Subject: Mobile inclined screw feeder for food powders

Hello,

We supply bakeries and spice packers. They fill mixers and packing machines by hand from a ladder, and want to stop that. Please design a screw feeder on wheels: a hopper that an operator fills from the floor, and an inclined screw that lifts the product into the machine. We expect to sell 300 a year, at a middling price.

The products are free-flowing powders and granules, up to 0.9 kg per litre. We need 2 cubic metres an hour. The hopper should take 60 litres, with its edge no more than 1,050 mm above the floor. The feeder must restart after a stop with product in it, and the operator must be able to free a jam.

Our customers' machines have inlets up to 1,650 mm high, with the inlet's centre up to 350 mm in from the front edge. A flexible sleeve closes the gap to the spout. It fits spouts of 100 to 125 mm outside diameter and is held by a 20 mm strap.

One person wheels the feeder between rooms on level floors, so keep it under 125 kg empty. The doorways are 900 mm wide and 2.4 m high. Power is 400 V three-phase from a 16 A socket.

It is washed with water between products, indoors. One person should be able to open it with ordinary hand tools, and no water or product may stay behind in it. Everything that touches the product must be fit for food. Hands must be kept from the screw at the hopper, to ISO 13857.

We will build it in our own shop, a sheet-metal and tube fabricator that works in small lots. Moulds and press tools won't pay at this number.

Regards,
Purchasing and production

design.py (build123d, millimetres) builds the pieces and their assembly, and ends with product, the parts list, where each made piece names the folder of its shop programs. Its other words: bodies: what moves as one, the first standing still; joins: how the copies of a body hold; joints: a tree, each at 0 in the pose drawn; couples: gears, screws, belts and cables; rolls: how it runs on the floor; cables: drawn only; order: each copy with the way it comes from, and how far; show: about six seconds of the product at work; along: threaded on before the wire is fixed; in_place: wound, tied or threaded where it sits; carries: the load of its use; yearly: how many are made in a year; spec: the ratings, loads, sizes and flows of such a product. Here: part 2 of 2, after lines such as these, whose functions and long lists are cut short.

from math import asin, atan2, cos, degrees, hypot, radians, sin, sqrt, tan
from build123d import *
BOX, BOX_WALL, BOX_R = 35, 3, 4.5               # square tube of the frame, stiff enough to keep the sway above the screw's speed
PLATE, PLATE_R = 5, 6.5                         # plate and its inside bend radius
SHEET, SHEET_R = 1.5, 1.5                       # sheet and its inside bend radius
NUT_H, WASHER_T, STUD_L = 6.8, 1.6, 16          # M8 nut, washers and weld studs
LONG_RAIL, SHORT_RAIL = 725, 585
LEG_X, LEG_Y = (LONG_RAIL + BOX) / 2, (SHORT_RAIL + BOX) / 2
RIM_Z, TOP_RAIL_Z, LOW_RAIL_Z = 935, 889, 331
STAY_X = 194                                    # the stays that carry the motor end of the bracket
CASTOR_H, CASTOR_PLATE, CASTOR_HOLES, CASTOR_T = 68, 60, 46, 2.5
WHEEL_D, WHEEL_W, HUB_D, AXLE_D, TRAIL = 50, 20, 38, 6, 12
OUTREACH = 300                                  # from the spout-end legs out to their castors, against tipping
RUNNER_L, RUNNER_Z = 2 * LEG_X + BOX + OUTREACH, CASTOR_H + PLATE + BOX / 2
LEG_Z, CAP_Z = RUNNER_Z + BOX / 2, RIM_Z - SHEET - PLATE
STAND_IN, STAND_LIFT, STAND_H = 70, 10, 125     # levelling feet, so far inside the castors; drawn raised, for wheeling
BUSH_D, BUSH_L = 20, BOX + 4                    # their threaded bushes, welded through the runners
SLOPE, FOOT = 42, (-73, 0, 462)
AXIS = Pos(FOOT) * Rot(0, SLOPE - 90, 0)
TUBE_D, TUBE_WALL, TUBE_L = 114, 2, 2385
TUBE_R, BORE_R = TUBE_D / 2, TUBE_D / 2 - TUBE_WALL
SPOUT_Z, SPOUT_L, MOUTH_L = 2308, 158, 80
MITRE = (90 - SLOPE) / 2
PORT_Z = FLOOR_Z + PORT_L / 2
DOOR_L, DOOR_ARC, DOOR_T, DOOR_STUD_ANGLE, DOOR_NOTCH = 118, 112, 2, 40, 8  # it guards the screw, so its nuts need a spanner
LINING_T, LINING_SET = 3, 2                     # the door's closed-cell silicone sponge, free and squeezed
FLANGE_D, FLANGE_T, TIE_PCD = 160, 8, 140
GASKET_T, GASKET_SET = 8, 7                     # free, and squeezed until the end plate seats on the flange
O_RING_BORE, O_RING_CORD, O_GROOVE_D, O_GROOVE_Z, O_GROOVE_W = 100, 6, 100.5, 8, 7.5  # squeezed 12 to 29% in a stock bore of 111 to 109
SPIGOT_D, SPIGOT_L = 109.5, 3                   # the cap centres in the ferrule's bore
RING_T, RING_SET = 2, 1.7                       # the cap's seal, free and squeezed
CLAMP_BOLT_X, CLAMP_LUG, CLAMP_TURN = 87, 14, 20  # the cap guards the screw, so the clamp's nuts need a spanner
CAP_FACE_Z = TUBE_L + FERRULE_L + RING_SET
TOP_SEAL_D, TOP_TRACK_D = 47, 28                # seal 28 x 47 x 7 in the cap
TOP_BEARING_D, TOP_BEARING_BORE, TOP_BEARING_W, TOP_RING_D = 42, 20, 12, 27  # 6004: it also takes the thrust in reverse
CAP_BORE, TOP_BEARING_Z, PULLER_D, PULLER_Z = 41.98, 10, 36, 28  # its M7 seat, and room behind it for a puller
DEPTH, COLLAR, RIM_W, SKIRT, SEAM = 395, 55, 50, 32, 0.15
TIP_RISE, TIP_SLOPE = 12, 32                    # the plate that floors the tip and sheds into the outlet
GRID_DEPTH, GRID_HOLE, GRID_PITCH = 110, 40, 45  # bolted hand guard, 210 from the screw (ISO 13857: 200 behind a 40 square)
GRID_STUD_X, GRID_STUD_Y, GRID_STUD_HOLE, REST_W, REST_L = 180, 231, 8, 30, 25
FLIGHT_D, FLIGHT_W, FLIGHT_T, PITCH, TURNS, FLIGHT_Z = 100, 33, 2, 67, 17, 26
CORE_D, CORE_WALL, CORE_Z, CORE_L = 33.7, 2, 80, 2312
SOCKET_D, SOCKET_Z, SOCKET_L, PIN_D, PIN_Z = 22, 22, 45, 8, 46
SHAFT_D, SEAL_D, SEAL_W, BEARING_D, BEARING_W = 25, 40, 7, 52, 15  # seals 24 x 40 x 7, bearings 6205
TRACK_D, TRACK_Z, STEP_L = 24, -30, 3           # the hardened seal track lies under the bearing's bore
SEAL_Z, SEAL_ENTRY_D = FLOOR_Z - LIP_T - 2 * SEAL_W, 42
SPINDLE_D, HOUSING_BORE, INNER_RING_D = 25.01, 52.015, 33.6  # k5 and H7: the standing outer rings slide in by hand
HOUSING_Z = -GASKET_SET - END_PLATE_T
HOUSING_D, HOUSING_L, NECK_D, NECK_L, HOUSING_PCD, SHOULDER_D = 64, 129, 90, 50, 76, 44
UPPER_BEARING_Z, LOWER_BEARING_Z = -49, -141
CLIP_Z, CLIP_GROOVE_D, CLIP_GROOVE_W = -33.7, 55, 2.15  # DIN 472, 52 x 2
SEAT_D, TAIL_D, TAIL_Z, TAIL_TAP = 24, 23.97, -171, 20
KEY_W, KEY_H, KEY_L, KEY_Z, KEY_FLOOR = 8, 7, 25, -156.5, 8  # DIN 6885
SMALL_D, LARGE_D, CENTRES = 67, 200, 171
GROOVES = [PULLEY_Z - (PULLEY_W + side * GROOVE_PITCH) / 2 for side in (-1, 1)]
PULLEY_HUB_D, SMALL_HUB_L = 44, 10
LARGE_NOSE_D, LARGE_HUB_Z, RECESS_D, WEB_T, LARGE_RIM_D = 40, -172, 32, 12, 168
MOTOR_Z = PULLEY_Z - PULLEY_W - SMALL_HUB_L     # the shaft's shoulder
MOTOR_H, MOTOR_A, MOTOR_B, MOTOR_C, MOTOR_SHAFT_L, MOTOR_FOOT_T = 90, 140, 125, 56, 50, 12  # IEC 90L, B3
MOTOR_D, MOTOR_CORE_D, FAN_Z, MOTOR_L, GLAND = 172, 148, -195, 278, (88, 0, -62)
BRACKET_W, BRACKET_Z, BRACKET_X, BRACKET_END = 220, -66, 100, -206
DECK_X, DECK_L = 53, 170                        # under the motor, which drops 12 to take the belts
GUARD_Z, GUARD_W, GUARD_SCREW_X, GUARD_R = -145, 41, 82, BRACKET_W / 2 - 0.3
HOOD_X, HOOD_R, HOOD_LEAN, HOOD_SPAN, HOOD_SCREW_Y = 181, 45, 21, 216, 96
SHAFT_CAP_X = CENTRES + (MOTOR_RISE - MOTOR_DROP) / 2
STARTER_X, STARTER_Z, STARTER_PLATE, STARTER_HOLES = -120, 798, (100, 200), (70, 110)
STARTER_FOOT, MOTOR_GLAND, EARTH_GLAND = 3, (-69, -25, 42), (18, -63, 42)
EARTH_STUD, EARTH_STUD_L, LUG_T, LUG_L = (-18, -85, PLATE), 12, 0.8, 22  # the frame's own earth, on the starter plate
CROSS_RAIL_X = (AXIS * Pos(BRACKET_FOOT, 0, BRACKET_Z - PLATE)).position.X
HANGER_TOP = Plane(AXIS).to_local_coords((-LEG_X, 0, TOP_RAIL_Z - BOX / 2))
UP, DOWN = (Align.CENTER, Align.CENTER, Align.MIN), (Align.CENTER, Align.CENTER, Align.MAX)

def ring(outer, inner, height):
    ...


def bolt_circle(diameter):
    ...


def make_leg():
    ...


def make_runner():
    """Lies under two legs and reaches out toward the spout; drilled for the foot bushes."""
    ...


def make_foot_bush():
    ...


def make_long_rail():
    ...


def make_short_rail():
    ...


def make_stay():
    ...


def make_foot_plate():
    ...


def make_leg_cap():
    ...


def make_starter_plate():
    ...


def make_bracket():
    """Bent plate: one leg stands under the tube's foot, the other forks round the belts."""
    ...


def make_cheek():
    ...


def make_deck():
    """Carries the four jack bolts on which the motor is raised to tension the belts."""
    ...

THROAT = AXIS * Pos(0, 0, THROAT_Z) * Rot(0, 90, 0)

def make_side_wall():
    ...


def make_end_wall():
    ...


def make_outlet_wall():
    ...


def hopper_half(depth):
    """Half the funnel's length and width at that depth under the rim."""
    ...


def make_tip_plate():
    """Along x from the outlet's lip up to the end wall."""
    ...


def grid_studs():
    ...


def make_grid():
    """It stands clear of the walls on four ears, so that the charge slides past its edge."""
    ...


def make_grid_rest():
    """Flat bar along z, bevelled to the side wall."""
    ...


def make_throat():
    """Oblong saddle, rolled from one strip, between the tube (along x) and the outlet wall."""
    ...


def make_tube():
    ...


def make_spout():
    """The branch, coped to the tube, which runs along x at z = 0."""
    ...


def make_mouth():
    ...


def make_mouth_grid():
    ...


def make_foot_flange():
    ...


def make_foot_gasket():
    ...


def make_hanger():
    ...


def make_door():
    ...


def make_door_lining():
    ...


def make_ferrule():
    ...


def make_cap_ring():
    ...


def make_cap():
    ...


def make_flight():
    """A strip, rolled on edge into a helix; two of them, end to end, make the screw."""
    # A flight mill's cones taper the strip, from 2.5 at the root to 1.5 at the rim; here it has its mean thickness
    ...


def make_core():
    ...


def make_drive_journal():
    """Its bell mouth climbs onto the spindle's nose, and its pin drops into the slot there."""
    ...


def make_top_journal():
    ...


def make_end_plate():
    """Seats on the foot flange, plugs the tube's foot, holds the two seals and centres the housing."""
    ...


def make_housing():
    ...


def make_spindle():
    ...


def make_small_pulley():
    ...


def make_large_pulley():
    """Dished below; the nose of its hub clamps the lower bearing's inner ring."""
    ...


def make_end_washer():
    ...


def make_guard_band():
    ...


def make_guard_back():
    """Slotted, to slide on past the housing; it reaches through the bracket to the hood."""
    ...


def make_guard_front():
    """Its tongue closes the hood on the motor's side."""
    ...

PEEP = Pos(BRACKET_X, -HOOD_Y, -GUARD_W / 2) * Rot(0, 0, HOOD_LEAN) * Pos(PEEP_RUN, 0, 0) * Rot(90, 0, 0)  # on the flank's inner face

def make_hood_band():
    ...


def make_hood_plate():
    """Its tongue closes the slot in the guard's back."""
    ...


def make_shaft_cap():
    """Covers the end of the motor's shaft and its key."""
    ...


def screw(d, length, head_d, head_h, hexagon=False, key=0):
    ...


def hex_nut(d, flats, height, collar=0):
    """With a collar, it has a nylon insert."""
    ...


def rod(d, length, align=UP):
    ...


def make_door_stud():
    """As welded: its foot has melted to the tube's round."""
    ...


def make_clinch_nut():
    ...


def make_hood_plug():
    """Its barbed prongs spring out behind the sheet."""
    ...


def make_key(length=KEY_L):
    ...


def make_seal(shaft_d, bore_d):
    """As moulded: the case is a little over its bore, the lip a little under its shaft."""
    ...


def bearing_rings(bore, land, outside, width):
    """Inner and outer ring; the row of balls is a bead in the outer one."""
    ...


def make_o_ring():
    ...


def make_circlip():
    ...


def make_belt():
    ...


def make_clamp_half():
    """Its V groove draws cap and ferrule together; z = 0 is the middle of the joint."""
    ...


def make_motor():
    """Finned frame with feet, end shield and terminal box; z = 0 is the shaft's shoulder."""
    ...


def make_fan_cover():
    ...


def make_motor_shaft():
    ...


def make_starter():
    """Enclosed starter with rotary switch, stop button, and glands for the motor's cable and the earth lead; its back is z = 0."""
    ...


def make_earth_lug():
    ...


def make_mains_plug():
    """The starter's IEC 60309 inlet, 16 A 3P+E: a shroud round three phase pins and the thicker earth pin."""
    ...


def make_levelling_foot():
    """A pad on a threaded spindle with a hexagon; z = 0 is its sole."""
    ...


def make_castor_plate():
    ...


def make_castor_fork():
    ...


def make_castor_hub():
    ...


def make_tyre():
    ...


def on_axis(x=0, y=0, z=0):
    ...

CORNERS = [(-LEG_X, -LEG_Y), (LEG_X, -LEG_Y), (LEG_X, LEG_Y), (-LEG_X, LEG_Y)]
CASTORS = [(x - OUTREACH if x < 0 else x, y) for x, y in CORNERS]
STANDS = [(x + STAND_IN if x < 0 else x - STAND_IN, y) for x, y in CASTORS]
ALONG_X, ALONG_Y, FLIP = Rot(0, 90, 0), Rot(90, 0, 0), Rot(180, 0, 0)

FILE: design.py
MOTOR = on_axis(CENTRES, 0, MOTOR_Z)
STARTER = Pos(STARTER_X, LEG_Y + BOX / 2, STARTER_Z) * Rot(90, 180, 0)

if __name__ == "__main__":
    rim, guard_mid = Pos(0, 0, RIM_Z), GUARD_Z - GUARD_W / 2
    stay_y = (SHORT_RAIL + BRACKET_W + 2 * PLATE) / 4

    ties = [AXIS * place for place in bolt_circle(TIE_PCD)]
    jacks = [on_axis(0, y * MOTOR_A / 2, MOTOR_Z - MOTOR_C - z * MOTOR_B) * ALONG_X for z in (0, 1) for y in (-1, 1)]
    door = on_axis(z=PORT_Z) * Rot(0, 0, 180)
    door_studs = [door * Rot(0, 0, side * DOOR_STUD_ANGLE) * ALONG_X for side in (-1, 1)]
    guard_sides = [on_axis(GUARD_SCREW_X, 0, guard_mid) * Rot(side * 90, 0, 0) for side in (1, -1)]
    spout = on_axis(z=SPOUT_Z) * Rot(0, -90, 0) * Rot(0, 0, 180)
    mouth = spout * Pos(0, 0, SPOUT_L) * Rot(0, 2 * MITRE, 0) * Pos(0, 0, MOUTH_L) * FLIP
    clamp = on_axis(z=CAP_FACE_Z - RING_SET / 2) * Rot(0, 0, CLAMP_TURN)
    clamp_bolts = [clamp * Pos(x, 0, 0) * ALONG_Y for x in (-CLAMP_BOLT_X, CLAMP_BOLT_X)]
    wheels = [Pos(x + TRAIL, y, WHEEL_D / 2) * ALONG_Y for x, y in CASTORS]
    grid, rest_y = rim * Pos(0, 0, -GRID_DEPTH), hopper_half(GRID_DEPTH + PLATE / 2)[1] - REST_L
    foot_x, top_bearing = CENTRES - MOTOR_H, on_axis(z=CAP_FACE_Z + TOP_BEARING_Z)
    leg, long_rail, short_rail, stay, foot_plate, leg_cap = make_leg(), make_long_rail(), make_short_rail(), make_stay(), make_foot_plate(), make_leg_cap()
    cheek, side_wall, nut, washer, belt, seal = make_cheek(), make_side_wall(), hex_nut(8, 13, NUT_H), ring(16, 8.4, WASHER_T), make_belt(), make_seal(TRACK_D, SEAL_D)
    flight, lock_nut, small_lock_nut, small_washer = make_flight(), hex_nut(8, 13, NUT_H, collar=2.4), hex_nut(6, 10, 5.2, collar=1.8), ring(12, 6.4, WASHER_T)
    (inner_ring, outer_ring), small_screw = bearing_rings(SHAFT_D, INNER_RING_D, BEARING_D, BEARING_W), screw(5, 8, 9.5, 2.75, key=3)
    top_inner_ring, top_outer_ring = bearing_rings(TOP_BEARING_BORE, TOP_RING_D, TOP_BEARING_D, TOP_BEARING_W)
    castor_plate, fork, hub, tyre = make_castor_plate(), make_castor_fork(), make_castor_hub(), make_tyre()
    runner, foot_bush, levelling_foot, foot_nut = make_runner(), make_foot_bush(), make_levelling_foot(), hex_nut(12, 18, 10.8)
    assembly = Compound(children=[
        *[Pos(x, y, (LEG_Z + CAP_Z) / 2) * leg for x, y in CORNERS],  # Leg
        *[Pos(0, y, z) * ALONG_X * long_rail for z in (TOP_RAIL_Z, LOW_RAIL_Z) for y in (-LEG_Y, LEG_Y)],  # Long rail
        *[Pos(x, 0, z) * ALONG_Y * short_rail for x, z in ((-LEG_X, TOP_RAIL_Z), (LEG_X, TOP_RAIL_Z), (-LEG_X, LOW_RAIL_Z + BOX), (CROSS_RAIL_X, LOW_RAIL_Z))],  # Short rail
        *[Pos(STAY_X, y, LOW_RAIL_Z) * ALONG_Y * stay for y in (-stay_y, stay_y)],  # Stay
        *[Pos(-OUTREACH / 2, y, RUNNER_Z) * ALONG_X * runner for y in (-LEG_Y, LEG_Y)],  # Runner
        *[Pos(x, y, RUNNER_Z - BUSH_L / 2) * foot_bush for x, y in STANDS],  # Foot bush
        *[Pos(x, y, STAND_LIFT) * levelling_foot for x, y in STANDS],  # Levelling foot
        *[Pos(x, y, RUNNER_Z + BUSH_L / 2) * foot_nut for x, y in STANDS],  # Foot nut
        *[Pos(x, y, CASTOR_H) * foot_plate for x, y in CASTORS],  # Foot plate
        *[place * leg_cap for place in (*[Pos(x, y, CAP_Z) for x, y in CORNERS], *[Pos((side * RUNNER_L - OUTREACH) / 2, y, RUNNER_Z) * Rot(0, side * 90, 0) for side in (1, -1) for y in (-LEG_Y, LEG_Y)])],  # Leg cap
        *[Pos(x, y, CAP_Z + PLATE) * rod(8, STUD_L) for x, y in CORNERS],  # Rim stud
        *[Pos(x, y, RIM_Z) * washer for x, y in CORNERS],  # Rim washer
        *[Pos(x, y, RIM_Z + WASHER_T) * lock_nut for x, y in CORNERS],  # Rim nut
        *[Pos(x, y, CASTOR_H) * castor_plate for x, y in CASTORS],  # Castor plate
        *[Pos(x, y, 0) * fork for x, y in CASTORS],  # Castor fork
        *[place * hub for place in wheels],  # Castor hub
        *[place * tyre for place in wheels],  # Tyre
        *[Pos(x, y, CASTOR_H - CASTOR_T) * place * FLIP * small_screw for x, y in CASTORS for place in GridLocations(CASTOR_HOLES, CASTOR_HOLES, 2, 2)],  # Castor screw
        AXIS * make_bracket(),  # Bracket-1
        *[on_axis(y=y) * ALONG_Y * cheek for y in (-BRACKET_W / 2, BRACKET_W / 2 + PLATE)],  # Cheek
        on_axis(DECK_X - PLATE, 0, MOTOR_Z - MOTOR_C - MOTOR_B / 2) * ALONG_X * make_deck(),  # Deck-1
        *[place * Pos(0, 0, DECK_X - PLATE) * FLIP * screw(8, 75, 13, 5.3, hexagon=True) for place in jacks],  # Jack bolt
        *[place * Pos(0, 0, x) * nut for x in (DECK_X, foot_x - WASHER_T - NUT_H) for place in jacks],  # Jack nut
        *[place * Pos(0, 0, foot_x - WASHER_T) * washer for place in jacks],  # Jack washer
        *[place * Pos(0, 0, foot_x + MOTOR_FOOT_T) * washer for place in jacks],  # Motor washer
        *[place * Pos(0, 0, foot_x + MOTOR_FOOT_T + WASHER_T) * lock_nut for place in jacks],  # Motor nut
        *[rim * Rot(0, 0, turn) * side_wall for turn in (90, -90)],  # Side wall
        rim * Rot(0, 0, 180) * make_end_wall(),  # End wall-1
        rim * make_outlet_wall(),  # Outlet wall-1
        rim * Pos(-hopper_half(DEPTH - TIP_RISE)[0], 0, TIP_RISE - DEPTH) * Rot(0, -TIP_SLOPE, 0) * make_tip_plate(),  # Tip plate-1
        *[grid * Pos(x, 0, -PLATE / 2) * Rot(0, 0, turn) * Pos(0, -rest_y, 0) * ALONG_Y * make_grid_rest() for x in (-GRID_STUD_X, GRID_STUD_X) for turn in (0, 180)],  # Grid rest
        *[grid * place * rod(6, STUD_L) for place in grid_studs()],  # Grid stud
        grid * make_grid(),  # Grid-1
        *[grid * place * Pos(0, 0, PLATE) * small_washer for place in grid_studs()],  # Grid washer
        *[grid * place * Pos(0, 0, PLATE + WASHER_T) * small_lock_nut for place in grid_studs()],  # Grid nut
        THROAT * make_throat(),  # Throat-1
        AXIS * make_tube(),  # Tube-1
        AXIS * make_foot_flange(),  # Foot flange-1
        on_axis(z=HANGER_TOP.Z - PLATE) * make_hanger(),  # Hanger-1
        spout * make_spout(),  # Spout-1
        mouth * make_mouth(),  # Mouth-1
        mouth * make_mouth_grid(),  # Mouth grid-1
        on_axis(z=TUBE_L) * make_ferrule(),  # Ferrule-1
        on_axis(z=CAP_FACE_Z - (RING_SET + RING_T) / 2) * make_cap_ring(),  # Cap ring-1
        on_axis(z=CAP_FACE_Z) * make_cap(),  # Cap-1
        on_axis(z=CAP_FACE_Z - SPIGOT_L + SEAL_W) * FLIP * make_seal(TOP_TRACK_D, TOP_SEAL_D),  # Top seal-1
        top_bearing * top_inner_ring,  # Top inner ring-1
        top_bearing * top_outer_ring,  # Top outer ring-1
        *[clamp * Rot(0, 0, turn) * make_clamp_half() for turn in (0, 180)],  # Clamp half
        *[place * FLIP * Pos(0, 0, CLAMP_LUG) * screw(6, 40, 10, 4, hexagon=True) for place in clamp_bolts],  # Clamp bolt
        *[place * Pos(0, 0, CLAMP_LUG) * small_lock_nut for place in clamp_bolts],  # Clamp nut
        door * make_door_lining(),  # Door lining-1
        door * make_door(),  # Door-1
        *[place * make_door_stud() for place in door_studs],  # Door stud
        *[place * Pos(0, 0, TUBE_R + LINING_SET + DOOR_T) * small_washer for place in door_studs],  # Door washer

        *[place * Pos(0, 0, TUBE_R + LINING_SET + DOOR_T + WASHER_T) * small_lock_nut for place in door_studs],  # Door nut
        *[on_axis(z=FLIGHT_Z + n * TURNS * PITCH) * flight for n in range(2)],  # Flight
        on_axis(z=CORE_Z) * make_core(),  # Core-1
        AXIS * make_drive_journal(),  # Drive journal-1
        on_axis(-16, 0, PIN_Z) * ALONG_X * rod(PIN_D, 32),  # Drive pin-1
        on_axis(z=CORE_Z + CORE_L) * make_top_journal(),  # Top journal-1
        on_axis(z=-(GASKET_SET + GASKET_T) / 2) * make_foot_gasket(),  # Foot gasket-1
        AXIS * make_end_plate(),  # End plate-1
        on_axis(z=O_GROOVE_Z + O_GROOVE_W / 2) * make_o_ring(),  # O-ring-1
        *[on_axis(z=z) * seal for z in (SEAL_Z + SEAL_W, SEAL_Z)],  # Shaft seal
        *[place * Pos(0, 0, BRACKET_Z - PLATE) * FLIP * screw(8, 80, 13, 5.3, hexagon=True) for place in ties],  # Tie bolt
        *[place * Pos(0, 0, z) * nut for z in (BRACKET_Z, HOUSING_Z - NUT_H) for place in ties],  # Tie nut
        AXIS * make_housing(),  # Housing-1
        *[on_axis(z=HOUSING_Z - NECK_L) * place * FLIP * screw(6, 60, 10, 6, key=5) for place in bolt_circle(HOUSING_PCD)],  # Housing screw
        *[on_axis(z=z) * inner_ring for z in (UPPER_BEARING_Z, LOWER_BEARING_Z)],  # Inner ring
        *[on_axis(z=z) * outer_ring for z in (UPPER_BEARING_Z, LOWER_BEARING_Z)],  # Outer ring
        on_axis(z=CLIP_Z) * make_circlip(),  # Circlip-1
        AXIS * make_spindle(),  # Spindle-1
        on_axis(KEY_FLOOR, 0, KEY_Z) * make_key(),  # Key-1
        AXIS * make_large_pulley(),  # Large pulley-1
        on_axis(z=LARGE_HUB_Z - PLATE) * make_end_washer(),  # End washer-1
        on_axis(z=LARGE_HUB_Z - PLATE) * FLIP * screw(8, 20, 13, 5.3, hexagon=True),  # End bolt-1
        MOTOR * make_motor(),  # Motor-1
        MOTOR * make_fan_cover(),  # Fan cover-1
        MOTOR * make_motor_shaft(),  # Motor shaft-1
        on_axis(CENTRES) * make_small_pulley(),  # Small pulley-1
        MOTOR * Pos(-SEAT_D / 2, 0, SMALL_HUB_L / 2) * Rot(0, -90, 0) * Pos(0, 0, 10) * rod(5, 10, DOWN),  # Set screw-1
        *[on_axis(z=z) * belt for z in GROOVES],  # Belt
        on_axis(z=GUARD_Z) * make_guard_band(),  # Guard band-1
        on_axis(z=GUARD_Z) * make_guard_back(),  # Guard back-1
        on_axis(z=GUARD_Z - GUARD_W - SHEET) * make_guard_front(),  # Guard front-1
        *[place * Pos(0, 0, GUARD_R - SHEET) * FLIP * make_clinch_nut() for place in guard_sides],  # Clinch nut
        *[place * Pos(0, 0, BRACKET_W / 2 + PLATE) * screw(5, 10, 9.5, 2.75, key=3) for place in guard_sides],  # Guard screw
        on_axis(z=GUARD_Z) * make_hood_band(),  # Hood band-1
        on_axis(z=GUARD_Z) * make_hood_plate(),  # Hood plate-1
        on_axis(SHAFT_CAP_X, 0, GUARD_Z + SHEET) * make_shaft_cap(),  # Shaft cap-1

        on_axis(z=GUARD_Z) * PEEP * make_hood_plug(),  # Hood plug-1
        *[on_axis(BRACKET_X + SHEET, y, guard_mid) * ALONG_X * small_screw for y in (-HOOD_SCREW_Y, HOOD_SCREW_Y)],  # Hood screw
        STARTER * make_starter_plate(),  # Starter plate-1
        STARTER * Pos(0, 0, PLATE) * make_starter(),  # Starter-1
        STARTER * Pos(45, 0, PLATE + 42) * ALONG_X * make_mains_plug(),  # Mains plug-1
        *[STARTER * Pos(0, 0, PLATE + STARTER_FOOT) * place * small_screw for place in GridLocations(*STARTER_HOLES, 2, 2)],  # Starter screw
        STARTER * Pos(EARTH_STUD) * rod(6, EARTH_STUD_L),  # Earth stud-1
        STARTER * Pos(EARTH_STUD) * make_earth_lug(),  # Earth lug-1
        STARTER * Pos(EARTH_STUD) * Pos(0, 0, LUG_T) * small_lock_nut,  # Earth nut-1
    ])


def made(*names, finish="brushed stainless steel", material="stainless steel 304"):
    return {name: {"folder": name.lower().replace(" ", "_"), "material": material, "finish": finish} for name in names}


def bought(what, *names, **more):
    return {name: {"bought": what, "finish": "stainless steel", **more} for name in names}


def copies(name, count):
    return [f"{name}-{n + 1}" for n in range(count)]


def joined(how, first, *others):
    return [[first, other, how] for other in others]


def put(names, way=None, travel=60):
    names = [names] if isinstance(names, str) else names
    return {"put": names, "from": way, "travel": travel} if way else {"put": names}


def along(x=0, y=0, z=0):
    """A direction or a move in the tube's frame."""
    return tuple(on_axis(x, y, z).position - AXIS.position)


def thread(d, pitch, start, end, male=False):
    return {"male": male, "d": d, "pitch": pitch, "from": start, "to": end}


CASTOR = "swivel castor 50 mm with brake, stainless fork, 70 kg"
MOTOR_NAME = "three-phase motor IEC 90L B3, six-pole with increased output, 400 V, 1.5 kW, 925 rpm, IP55"
STARTER_NAME = "reversing switch with motor circuit breaker, no-volt release and emergency stop, 400 V, 2.5 to 4 A, IP55, and CEE 16 A mains plug"
UPHILL, DOWNHILL, OVER, UNDER = along(z=1), along(z=-1), along(x=1), along(x=-1)
X, Y, Z, MINUS_X, MINUS_Y, MINUS_Z = (1, 0, 0), (0, 1, 0), (0, 0, 1), (-1, 0, 0), (0, -1, 0), (0, 0, -1)
CLAMP_FRONT, CLAMP_BACK = (along(side * sin(radians(CLAMP_TURN)), -side * cos(radians(CLAMP_TURN))) for side in (1, -1))
FOUR = range(1, 5)

product = {
    "name": "Mobile inclined screw feeder",
    "yearly": 300,
    "pieces": {
        **made("Leg", "Long rail", "Short rail", "Stay", "Foot plate", "Leg cap", "Starter plate", "Bracket", "Cheek", "Deck", "Side wall", "End wall", "Outlet wall",
               "Hanger", "Housing", "End plate", "Guard back", "Guard front", "Hood plate", "Shaft cap", "Tip plate", "Grid rest", "Grid", "Mouth grid", "Runner", "End washer"),
        "Foot bush": {**made("Foot bush")["Foot bush"], "threads": [thread(12, 1.75, (0, 0, 0), (0, 0, BUSH_L))]},
        **made("Spindle", material="stainless steel 420"),
        **made("Throat", "Tube", "Spout", "Mouth", "Foot flange", "Ferrule", "Cap", "Door", "Flight", "Core", "Drive journal", "Top journal", finish="polished stainless steel"),
        **made("Guard band", finish="#3a2016 paint"), **made("Hood band", finish="#2a201c paint"),
        **made("Large pulley", "Small pulley", finish="blackened steel", material="cast iron"),
        **made("Foot gasket", finish="black rubber", material="rubber EPDM"),
        **made("Cap ring", finish="white rubber", material="silicone"),
        **made("Door lining", finish="white rubber", material="foam"),  # silicone sponge, cut flat and curved by the door
        **bought(CASTOR, "Castor plate", "Castor fork", "Castor hub"),
        **bought(CASTOR, "Tyre", finish="black rubber", material="TPU"),
        **bought("levelling foot M12, stainless, 40 mm pad, 125 mm high", "Levelling foot", threads=[thread(12, 1.75, (0, 0, 20), (0, 0, STAND_H), male=True)]),
        **bought("ISO4032 M12", "Foot nut"),
        **bought(MOTOR_NAME, "Motor", finish="#1c1e1e paint", material="cast iron", grams=23000),
        **bought(MOTOR_NAME, "Fan cover", finish="#3c3e3e paint", grams=500),
        **bought(MOTOR_NAME, "Motor shaft", finish="steel"),
        **bought(STARTER_NAME, "Starter", finish="light grey plastic", material="PC V0", grams=800),
        **bought(STARTER_NAME, "Mains plug", finish="red plastic", material="PA6 V0"),
        **bought("XPZ 787 V-belt", "Belt", finish="black rubber", material="rubber CR"),
        **bought("BEARING 6205", "Inner ring", "Outer ring"), **bought("BEARING 6004", "Top inner ring", "Top outer ring"),  # stainless, sealed and greased for life
        **bought("radial shaft seal 24 x 40 x 7, food-grade FKM with PTFE lip", "Shaft seal", finish="black rubber", material="rubber FKM"),
        **bought("radial shaft seal 28 x 47 x 7, food-grade FKM with PTFE lip", "Top seal", finish="black rubber", material="rubber FKM"),
        **bought("ORING 100x6", "O-ring", finish="white rubber", material="silicone"),
        **bought("snap-in hole plug 10 mm", "Hood plug", finish="polished stainless steel", material="stainless spring steel 301", flexible=True),
        **bought("DIN 472 circlip 52 x 2", "Circlip", material="stainless spring steel 301", flexible=True),
        **bought("DIN 6885 key A 8 x 7 x 25", "Key"),
        **bought("half of a DIN 32676 two-bolt clamp for 130 mm ferrules", "Clamp half"), **bought("ISO4017 M6x40", "Clamp bolt"),
        **bought("ISO 13918 weld stud M8 x 16", "Rim stud", threads=[thread(8, 1.25, (0, 0, 0), (0, 0, STUD_L), male=True)]),
        **bought("ISO 13918 weld stud M6 x 16", "Door stud", threads=[thread(6, 1, (0, 0, TUBE_R + 2), (0, 0, TUBE_R + STUD_L), male=True)]),
        **bought("ISO 13918 weld stud M6 x 16", "Grid stud", threads=[thread(6, 1, (0, 0, 0), (0, 0, STUD_L), male=True)]),
        **bought("ISO 13918 weld stud M6 x 12", "Earth stud", threads=[thread(6, 1, (0, 0, 0), (0, 0, EARTH_STUD_L), male=True)]),
        **bought("DIN 46234 ring terminal 6-2.5, tinned", "Earth lug", material="copper"),
        **bought("ISO4032 M8", "Jack nut"), **bought("ISO7040 M8", "Rim nut", "Motor nut"), **bought("ISO7040 M6", "Door nut", "Earth nut", "Grid nut", "Clamp nut"),
        **bought("ISO7089 M8", "Rim washer", "Jack washer", "Motor washer"), **bought("ISO7089 M6", "Door washer", "Grid washer"),
        **bought("ISO4017 M8x75", "Jack bolt"), **bought("ISO4017 M8x80", "Tie bolt"), **bought("ISO2338 8x32", "Drive pin", material="stainless steel 304"),
        **bought("CLINCH M5", "Clinch nut"),  # the hardened kind, for stainless sheet
        # These go in with thread lock
        **bought("ISO7380 M5x8", "Castor screw", "Hood screw", "Starter screw"), **bought("ISO7380 M5x10", "Guard screw"), **bought("ISO4032 M8", "Tie nut"),
        **bought("ISO4017 M8x20", "End bolt"), **bought("ISO4762 M6x60", "Housing screw"), **bought("ISO4026 M5x10", "Set screw"),
    },
    "bodies": {
        "frame": ["Leg-1"],
        "screw": [*copies("Flight", 2), "Core-1", "Drive journal-1", "Drive pin-1", "Top journal-1", "Top inner ring-1", "Spindle-1", *copies("Inner ring", 2), "Key-1", "Large pulley-1", "End washer-1", "End bolt-1"],
        "rotor": ["Motor shaft-1", "Small pulley-1", "Set screw-1"],
        **{f"fork {n}": [f"Castor fork-{n}"] for n in FOUR},
        **{f"wheel {n}": [f"Castor hub-{n}", f"Tyre-{n}"] for n in FOUR},
    },
    "joins": [  # all welds are TIG, but for the stud welds; guard and hood are stitched, so that wash water runs out
        *joined("weld", "Leg-1", "Long rail-1", "Long rail-3", "Short rail-1", "Short rail-3"),
        *joined("weld", "Leg-2", "Long rail-1", "Long rail-3", "Short rail-2"),
        *joined("weld", "Leg-3", "Long rail-2", "Long rail-4", "Short rail-2"),
        *joined("weld", "Leg-4", "Long rail-2", "Long rail-4", "Short rail-1", "Short rail-3"),
        *[[f"{a}-{n}", f"{b}-{n}", "weld"] for n in FOUR for a, b in (("Leg", "Leg cap"), ("Leg cap", "Rim stud"))],
        *joined("weld", "Runner-1", "Leg-1", "Leg-2", "Leg cap-5", "Leg cap-7", "Foot plate-1", "Foot plate-2", "Foot bush-1", "Foot bush-2"),
        *joined("weld", "Runner-2", "Leg-3", "Leg-4", "Leg cap-6", "Leg cap-8", "Foot plate-3", "Foot plate-4", "Foot bush-3", "Foot bush-4"),
        *joined("weld", "Short rail-4", "Long rail-3", "Long rail-4", "Bracket-1"),
        *joined("weld", "Cheek-1", "Bracket-1", "Deck-1", "Stay-1"), *joined("weld", "Cheek-2", "Bracket-1", "Deck-1", "Stay-2"),
        ["Stay-1", "Long rail-3", "weld"], ["Stay-2", "Long rail-4", "weld"], *joined("weld", "Starter plate-1", "Long rail-2", "Earth stud-1"),
        *joined("weld", "Outlet wall-1", *copies("Side wall", 2), "End wall-1", "Throat-1"), *joined("weld", "End wall-1", *copies("Side wall", 2)),
        *joined("weld", "Tip plate-1", *copies("Side wall", 2), "End wall-1", "Outlet wall-1"),  # ground flush; the tip's seam under it is stitched, as a vent
        *[[f"Grid rest-{n}", other, "weld"] for n in FOUR for other in (f"Side wall-{2 - n % 2}", f"Grid stud-{n}")],
        *joined("weld", "Tube-1", "Throat-1", "Foot flange-1", "Hanger-1", "Spout-1", "Ferrule-1"), *[[stud, "Tube-1", "weld"] for stud in copies("Door stud", 2)],
        ["Spout-1", "Mouth-1", "weld"], ["Mouth-1", "Mouth grid-1", "weld"], ["Hanger-1", "Short rail-1", "weld"],
        *joined("weld", "Core-1", *copies("Flight", 2), "Drive journal-1", "Top journal-1"), ["Flight-1", "Flight-2", "weld"], *joined("weld", "Drive journal-1", "Flight-1", "Drive pin-1"),
        *joined("weld", "Guard band-1", "Guard back-1", "Guard front-1"), *joined("weld", "Hood plate-1", "Hood band-1", "Shaft cap-1"),
        *joined("press", "Guard band-1", *copies("Clinch nut", 2)), *joined("press", "End plate-1", *copies("Shaft seal", 2), "O-ring-1"), *joined("press", "Spindle-1", *copies("Inner ring", 2)),
        *joined("press", "Cap-1", "Top outer ring-1", "Top seal-1"), ["Circlip-1", "Housing-1", "snap"], ["Hood plug-1", "Hood band-1", "snap"],
        *joined("clamp", "Ferrule-1", *copies("Clamp half", 2)), *joined("clamp", "Cap-1", *copies("Clamp half", 2)),
    ],
    "joints": [
        {"name": "motor", "type": "hinge", "on": "frame", "moves": "rotor", "at": MOTOR.position, "axis": DOWNHILL},
        {"name": "screw", "type": "hinge", "on": "frame", "moves": "screw", "at": FOOT, "axis": DOWNHILL},
        *[{"name": f"swivel {n}", "type": "hinge", "on": "frame", "moves": f"fork {n}", "at": (x, y, CASTOR_H), "axis": Z} for n, (x, y) in zip(FOUR, CASTORS)],
        *[{"name": f"wheel {n}", "type": "hinge", "on": f"fork {n}", "moves": f"wheel {n}", "at": (x + TRAIL, y, WHEEL_D / 2), "axis": Y} for n, (x, y) in zip(FOUR, CASTORS)],
    ],
    "couples": [{"follows": "screw", "drive": "motor", "between": ["Large pulley-1", "Small pulley-1"], "belt": belt} for belt in copies("Belt", 2)],
    "rolls": {"along": MINUS_X, "wheels": [[f"wheel {n}", f"Tyre-{n}"] for n in FOUR]},
    "cables": [
        {"d": 10, "finish": "black rubber", "through": [  # three phases and the motor's earth
            ["frame", (MOTOR * Pos(GLAND)).position, UPHILL], ["frame", (300, 10, 650), (0.2, 0, 1)], ["frame", (260, 50, 700), (-1, 0.9, -0.5)],
            ["frame", (70, 340, 730), (-0.6, 0.6, 0.5)], ["frame", (STARTER * Pos(0, 0, PLATE) * Pos(MOTOR_GLAND)).position, MINUS_X]]},
        {"d": 3.5, "finish": "green plastic", "through": [  # the frame's earth lead
            ["frame", (STARTER * Pos(EARTH_STUD) * Pos(LUG_L, 0, 2.5)).position, MINUS_X], ["frame", (STARTER * Pos(0, 0, PLATE) * Pos(EARTH_GLAND)).position, Z]]},
    ],
    "order": [
        put("Leg-1"), put(["Long rail-1", "Long rail-3"], X), put("Leg-2", X), put(copies("Short rail", 4), Y), put(["Leg-3", "Leg-4"], Y), put(["Long rail-2", "Long rail-4"], Y),
        put(copies("Runner", 2), MINUS_Z), put(["Leg cap-5", "Leg cap-6"], X), put(["Leg cap-7", "Leg cap-8"], MINUS_X), put(copies("Foot bush", 4), Z),
        put(copies("Foot plate", 4), MINUS_Z), put(copies("Leg cap", 4), Z), put(copies("Rim stud", 4), Z), put("Starter plate-1", Y), put("Earth stud-1", Y),
        {"group": "bracket", "steps": [put("Deck-1"), put("Cheek-1", MINUS_Y), put("Bracket-1", UPHILL, 160), put("Cheek-2", Y)]},
        put("@bracket", Z, 100), put(copies("Stay", 2), MINUS_Z, 120),
        {"group": "hopper", "steps": [put("Outlet wall-1"), put("Side wall-1", MINUS_Y), put("Side wall-2", Y), put("End wall-1", X), put("Tip plate-1", Z, 400),
                                      put(copies("Grid rest", 4), Z, 130), put(copies("Grid stud", 4), Z, 130)]},
        put("@hopper", Z, 500), put(copies("Rim washer", 4), Z, 30), put(copies("Rim nut", 4), Z, 30),
        # The throat is welded and polished all round before the flange goes on; that is welded at its face and dressed flat, with a lead-in for the O-ring
        {"group": "tube", "steps": [
            put("Tube-1"), put("Throat-1", OVER), put("Foot flange-1", DOWNHILL), put("Ferrule-1", UPHILL), put("Hanger-1", OVER), put("Spout-1", UNDER), put("Mouth-1", MINUS_Z),
            put("Mouth grid-1", along(x=-cos(radians(2 * MITRE)), z=-sin(radians(2 * MITRE))), 30),
            put(copies("Door stud", 2), UNDER)]},
        {"put": ["@tube"], "path": [along(x=-90), along(z=800)]},  # a jig holds its flange to the bracket's holes; the throat is welded and dressed from the open hopper
        put("Grid-1", Z, 130), put(copies("Grid washer", 4), Z, 30), put(copies("Grid nut", 4), Z, 30),
        *[put([f"{part}-{n}" for part in ("Castor plate", "Castor fork", "Castor hub", "Tyre")], MINUS_Z) for n in FOUR],
        put(copies("Castor screw", 16), MINUS_Z, 15),
        put(copies("Levelling foot", 4), MINUS_Z, 130), put(copies("Foot nut", 4), Z, 40),
        {"group": "end plate", "steps": [put("End plate-1"), put("Shaft seal-1", DOWNHILL), put("Shaft seal-2", DOWNHILL), put("Foot gasket-1", UPHILL), put("O-ring-1", UPHILL)]},
        {"put": ["@end plate"], "path": [along(z=-25), (0, -250, 0)]},
        put(copies("Tie nut", 8), MINUS_Y, 20), put(copies("Tie bolt", 4), DOWNHILL, 90),
        {"group": "spindle", "steps": [put("Spindle-1"), put(["Inner ring-1", "Outer ring-1"], UPHILL, 130), put(["Inner ring-2", "Outer ring-2"], DOWNHILL), put("Key-1", OVER)]},
        {"group": "bearing unit", "steps": [put("Housing-1"), put("@spindle", UPHILL, 170), put("Circlip-1", UPHILL, 110)]},
        put("@bearing unit", DOWNHILL, 300), put(copies("Housing screw", 4), DOWNHILL, 100),
        {"put": ["Large pulley-1"], "path": [along(z=-34), along(x=-200)]}, put("End washer-1", DOWNHILL), put("End bolt-1", DOWNHILL),
        put(copies("Jack bolt", 4), UNDER, 80), put(copies("Jack nut", 4), OVER, 80), put(copies("Jack nut", 8)[4:], OVER), put(copies("Jack washer", 4), OVER),
        {"group": "motor", "steps": [put(["Motor-1", "Fan cover-1", "Motor shaft-1"]), put("Small pulley-1", UPHILL), put("Set screw-1", UNDER, 20)]},
        {"put": ["@motor"], "path": [along(x=60), (400, 0, 0)]},
        *[{"put": [f"{name}-{n}", f"{name}-{n + 2}"], "path": [along(x=lift), (0, y, 0)]} for name, lift in (("Motor washer", 31), ("Motor nut", 29)) for n, y in ((1, -80), (2, 80))],
        {"put": copies("Belt", 2), "in_place": "wound"},  # endless: laid over the rims with the motor lowered, then tensioned
        {"group": "guard", "steps": [put("Guard band-1"), put("Clinch nut-1", Y, 20), put("Clinch nut-2", MINUS_Y, 20), put("Guard back-1", UPHILL), put("Guard front-1", DOWNHILL)]},
        put("@guard", UNDER, 260), put("Guard screw-1", MINUS_Y), put("Guard screw-2", Y),
        {"group": "hood", "steps": [put("Hood band-1"), put("Hood plate-1", UPHILL), put("Shaft cap-1", UPHILL)]},
        {"put": ["@hood"], "path": [along(z=12), along(x=150)]}, put(copies("Hood screw", 2), OVER, 20), put("Hood plug-1", along(sin(radians(HOOD_LEAN)), -cos(radians(HOOD_LEAN))), 20),
        {"group": "screw", "steps": [put("Core-1"), put("Drive journal-1", DOWNHILL), put("Top journal-1", UPHILL), put("Flight-1", DOWNHILL, 1200), put("Flight-2", UPHILL, 1300), put("Drive pin-1", UNDER)]},
        put("@screw", UPHILL, 2450),
        {"group": "cap", "steps": [put("Cap-1"), put(["Top inner ring-1", "Top outer ring-1"], DOWNHILL), put("Top seal-1", DOWNHILL), put("Cap ring-1", DOWNHILL)]},
        put("@cap", UPHILL), put("Clamp half-1", CLAMP_FRONT, 90), put("Clamp half-2", CLAMP_BACK, 90), put(copies("Clamp bolt", 2), CLAMP_BACK), put(copies("Clamp nut", 2), CLAMP_FRONT),
        put("Door lining-1", UNDER), put("Door-1", UNDER),
        *[put(f"{name}-{n}", along(-cos(radians(DOOR_STUD_ANGLE)), side * sin(radians(DOOR_STUD_ANGLE))), 20) for name in ("Door washer", "Door nut") for n, side in ((1, 1), (2, -1))],
        put(["Starter-1", "Mains plug-1"], Y), put(copies("Starter screw", 4), Y, 110), put("Earth lug-1", Y, 20), put("Earth nut-1", Y, 20),
    ],
    "show": [{"move": {"roll": 300}, "seconds": 2}, {"move": {"motor": 4440}, "seconds": 4, "steady": True}],
    "carries": [{"on": ["Outlet wall-1", "End wall-1", *copies("Side wall", 2)], "newtons": 700}, {"on": ["Grid-1"], "newtons": 300}],

    "spec": {
        "volts": 400, "watts": 1500, "use": "indoor, food",
        "loads": [{"joint": "screw", "newton_metres": 46}],
        "flows": [{"of": "powder", "bar": 0, "in": (0, 0, RIM_Z - COLLAR), "out": on_axis(-SPOUT_L, 0, SPOUT_Z).position, "bore": 25}],
    },
}
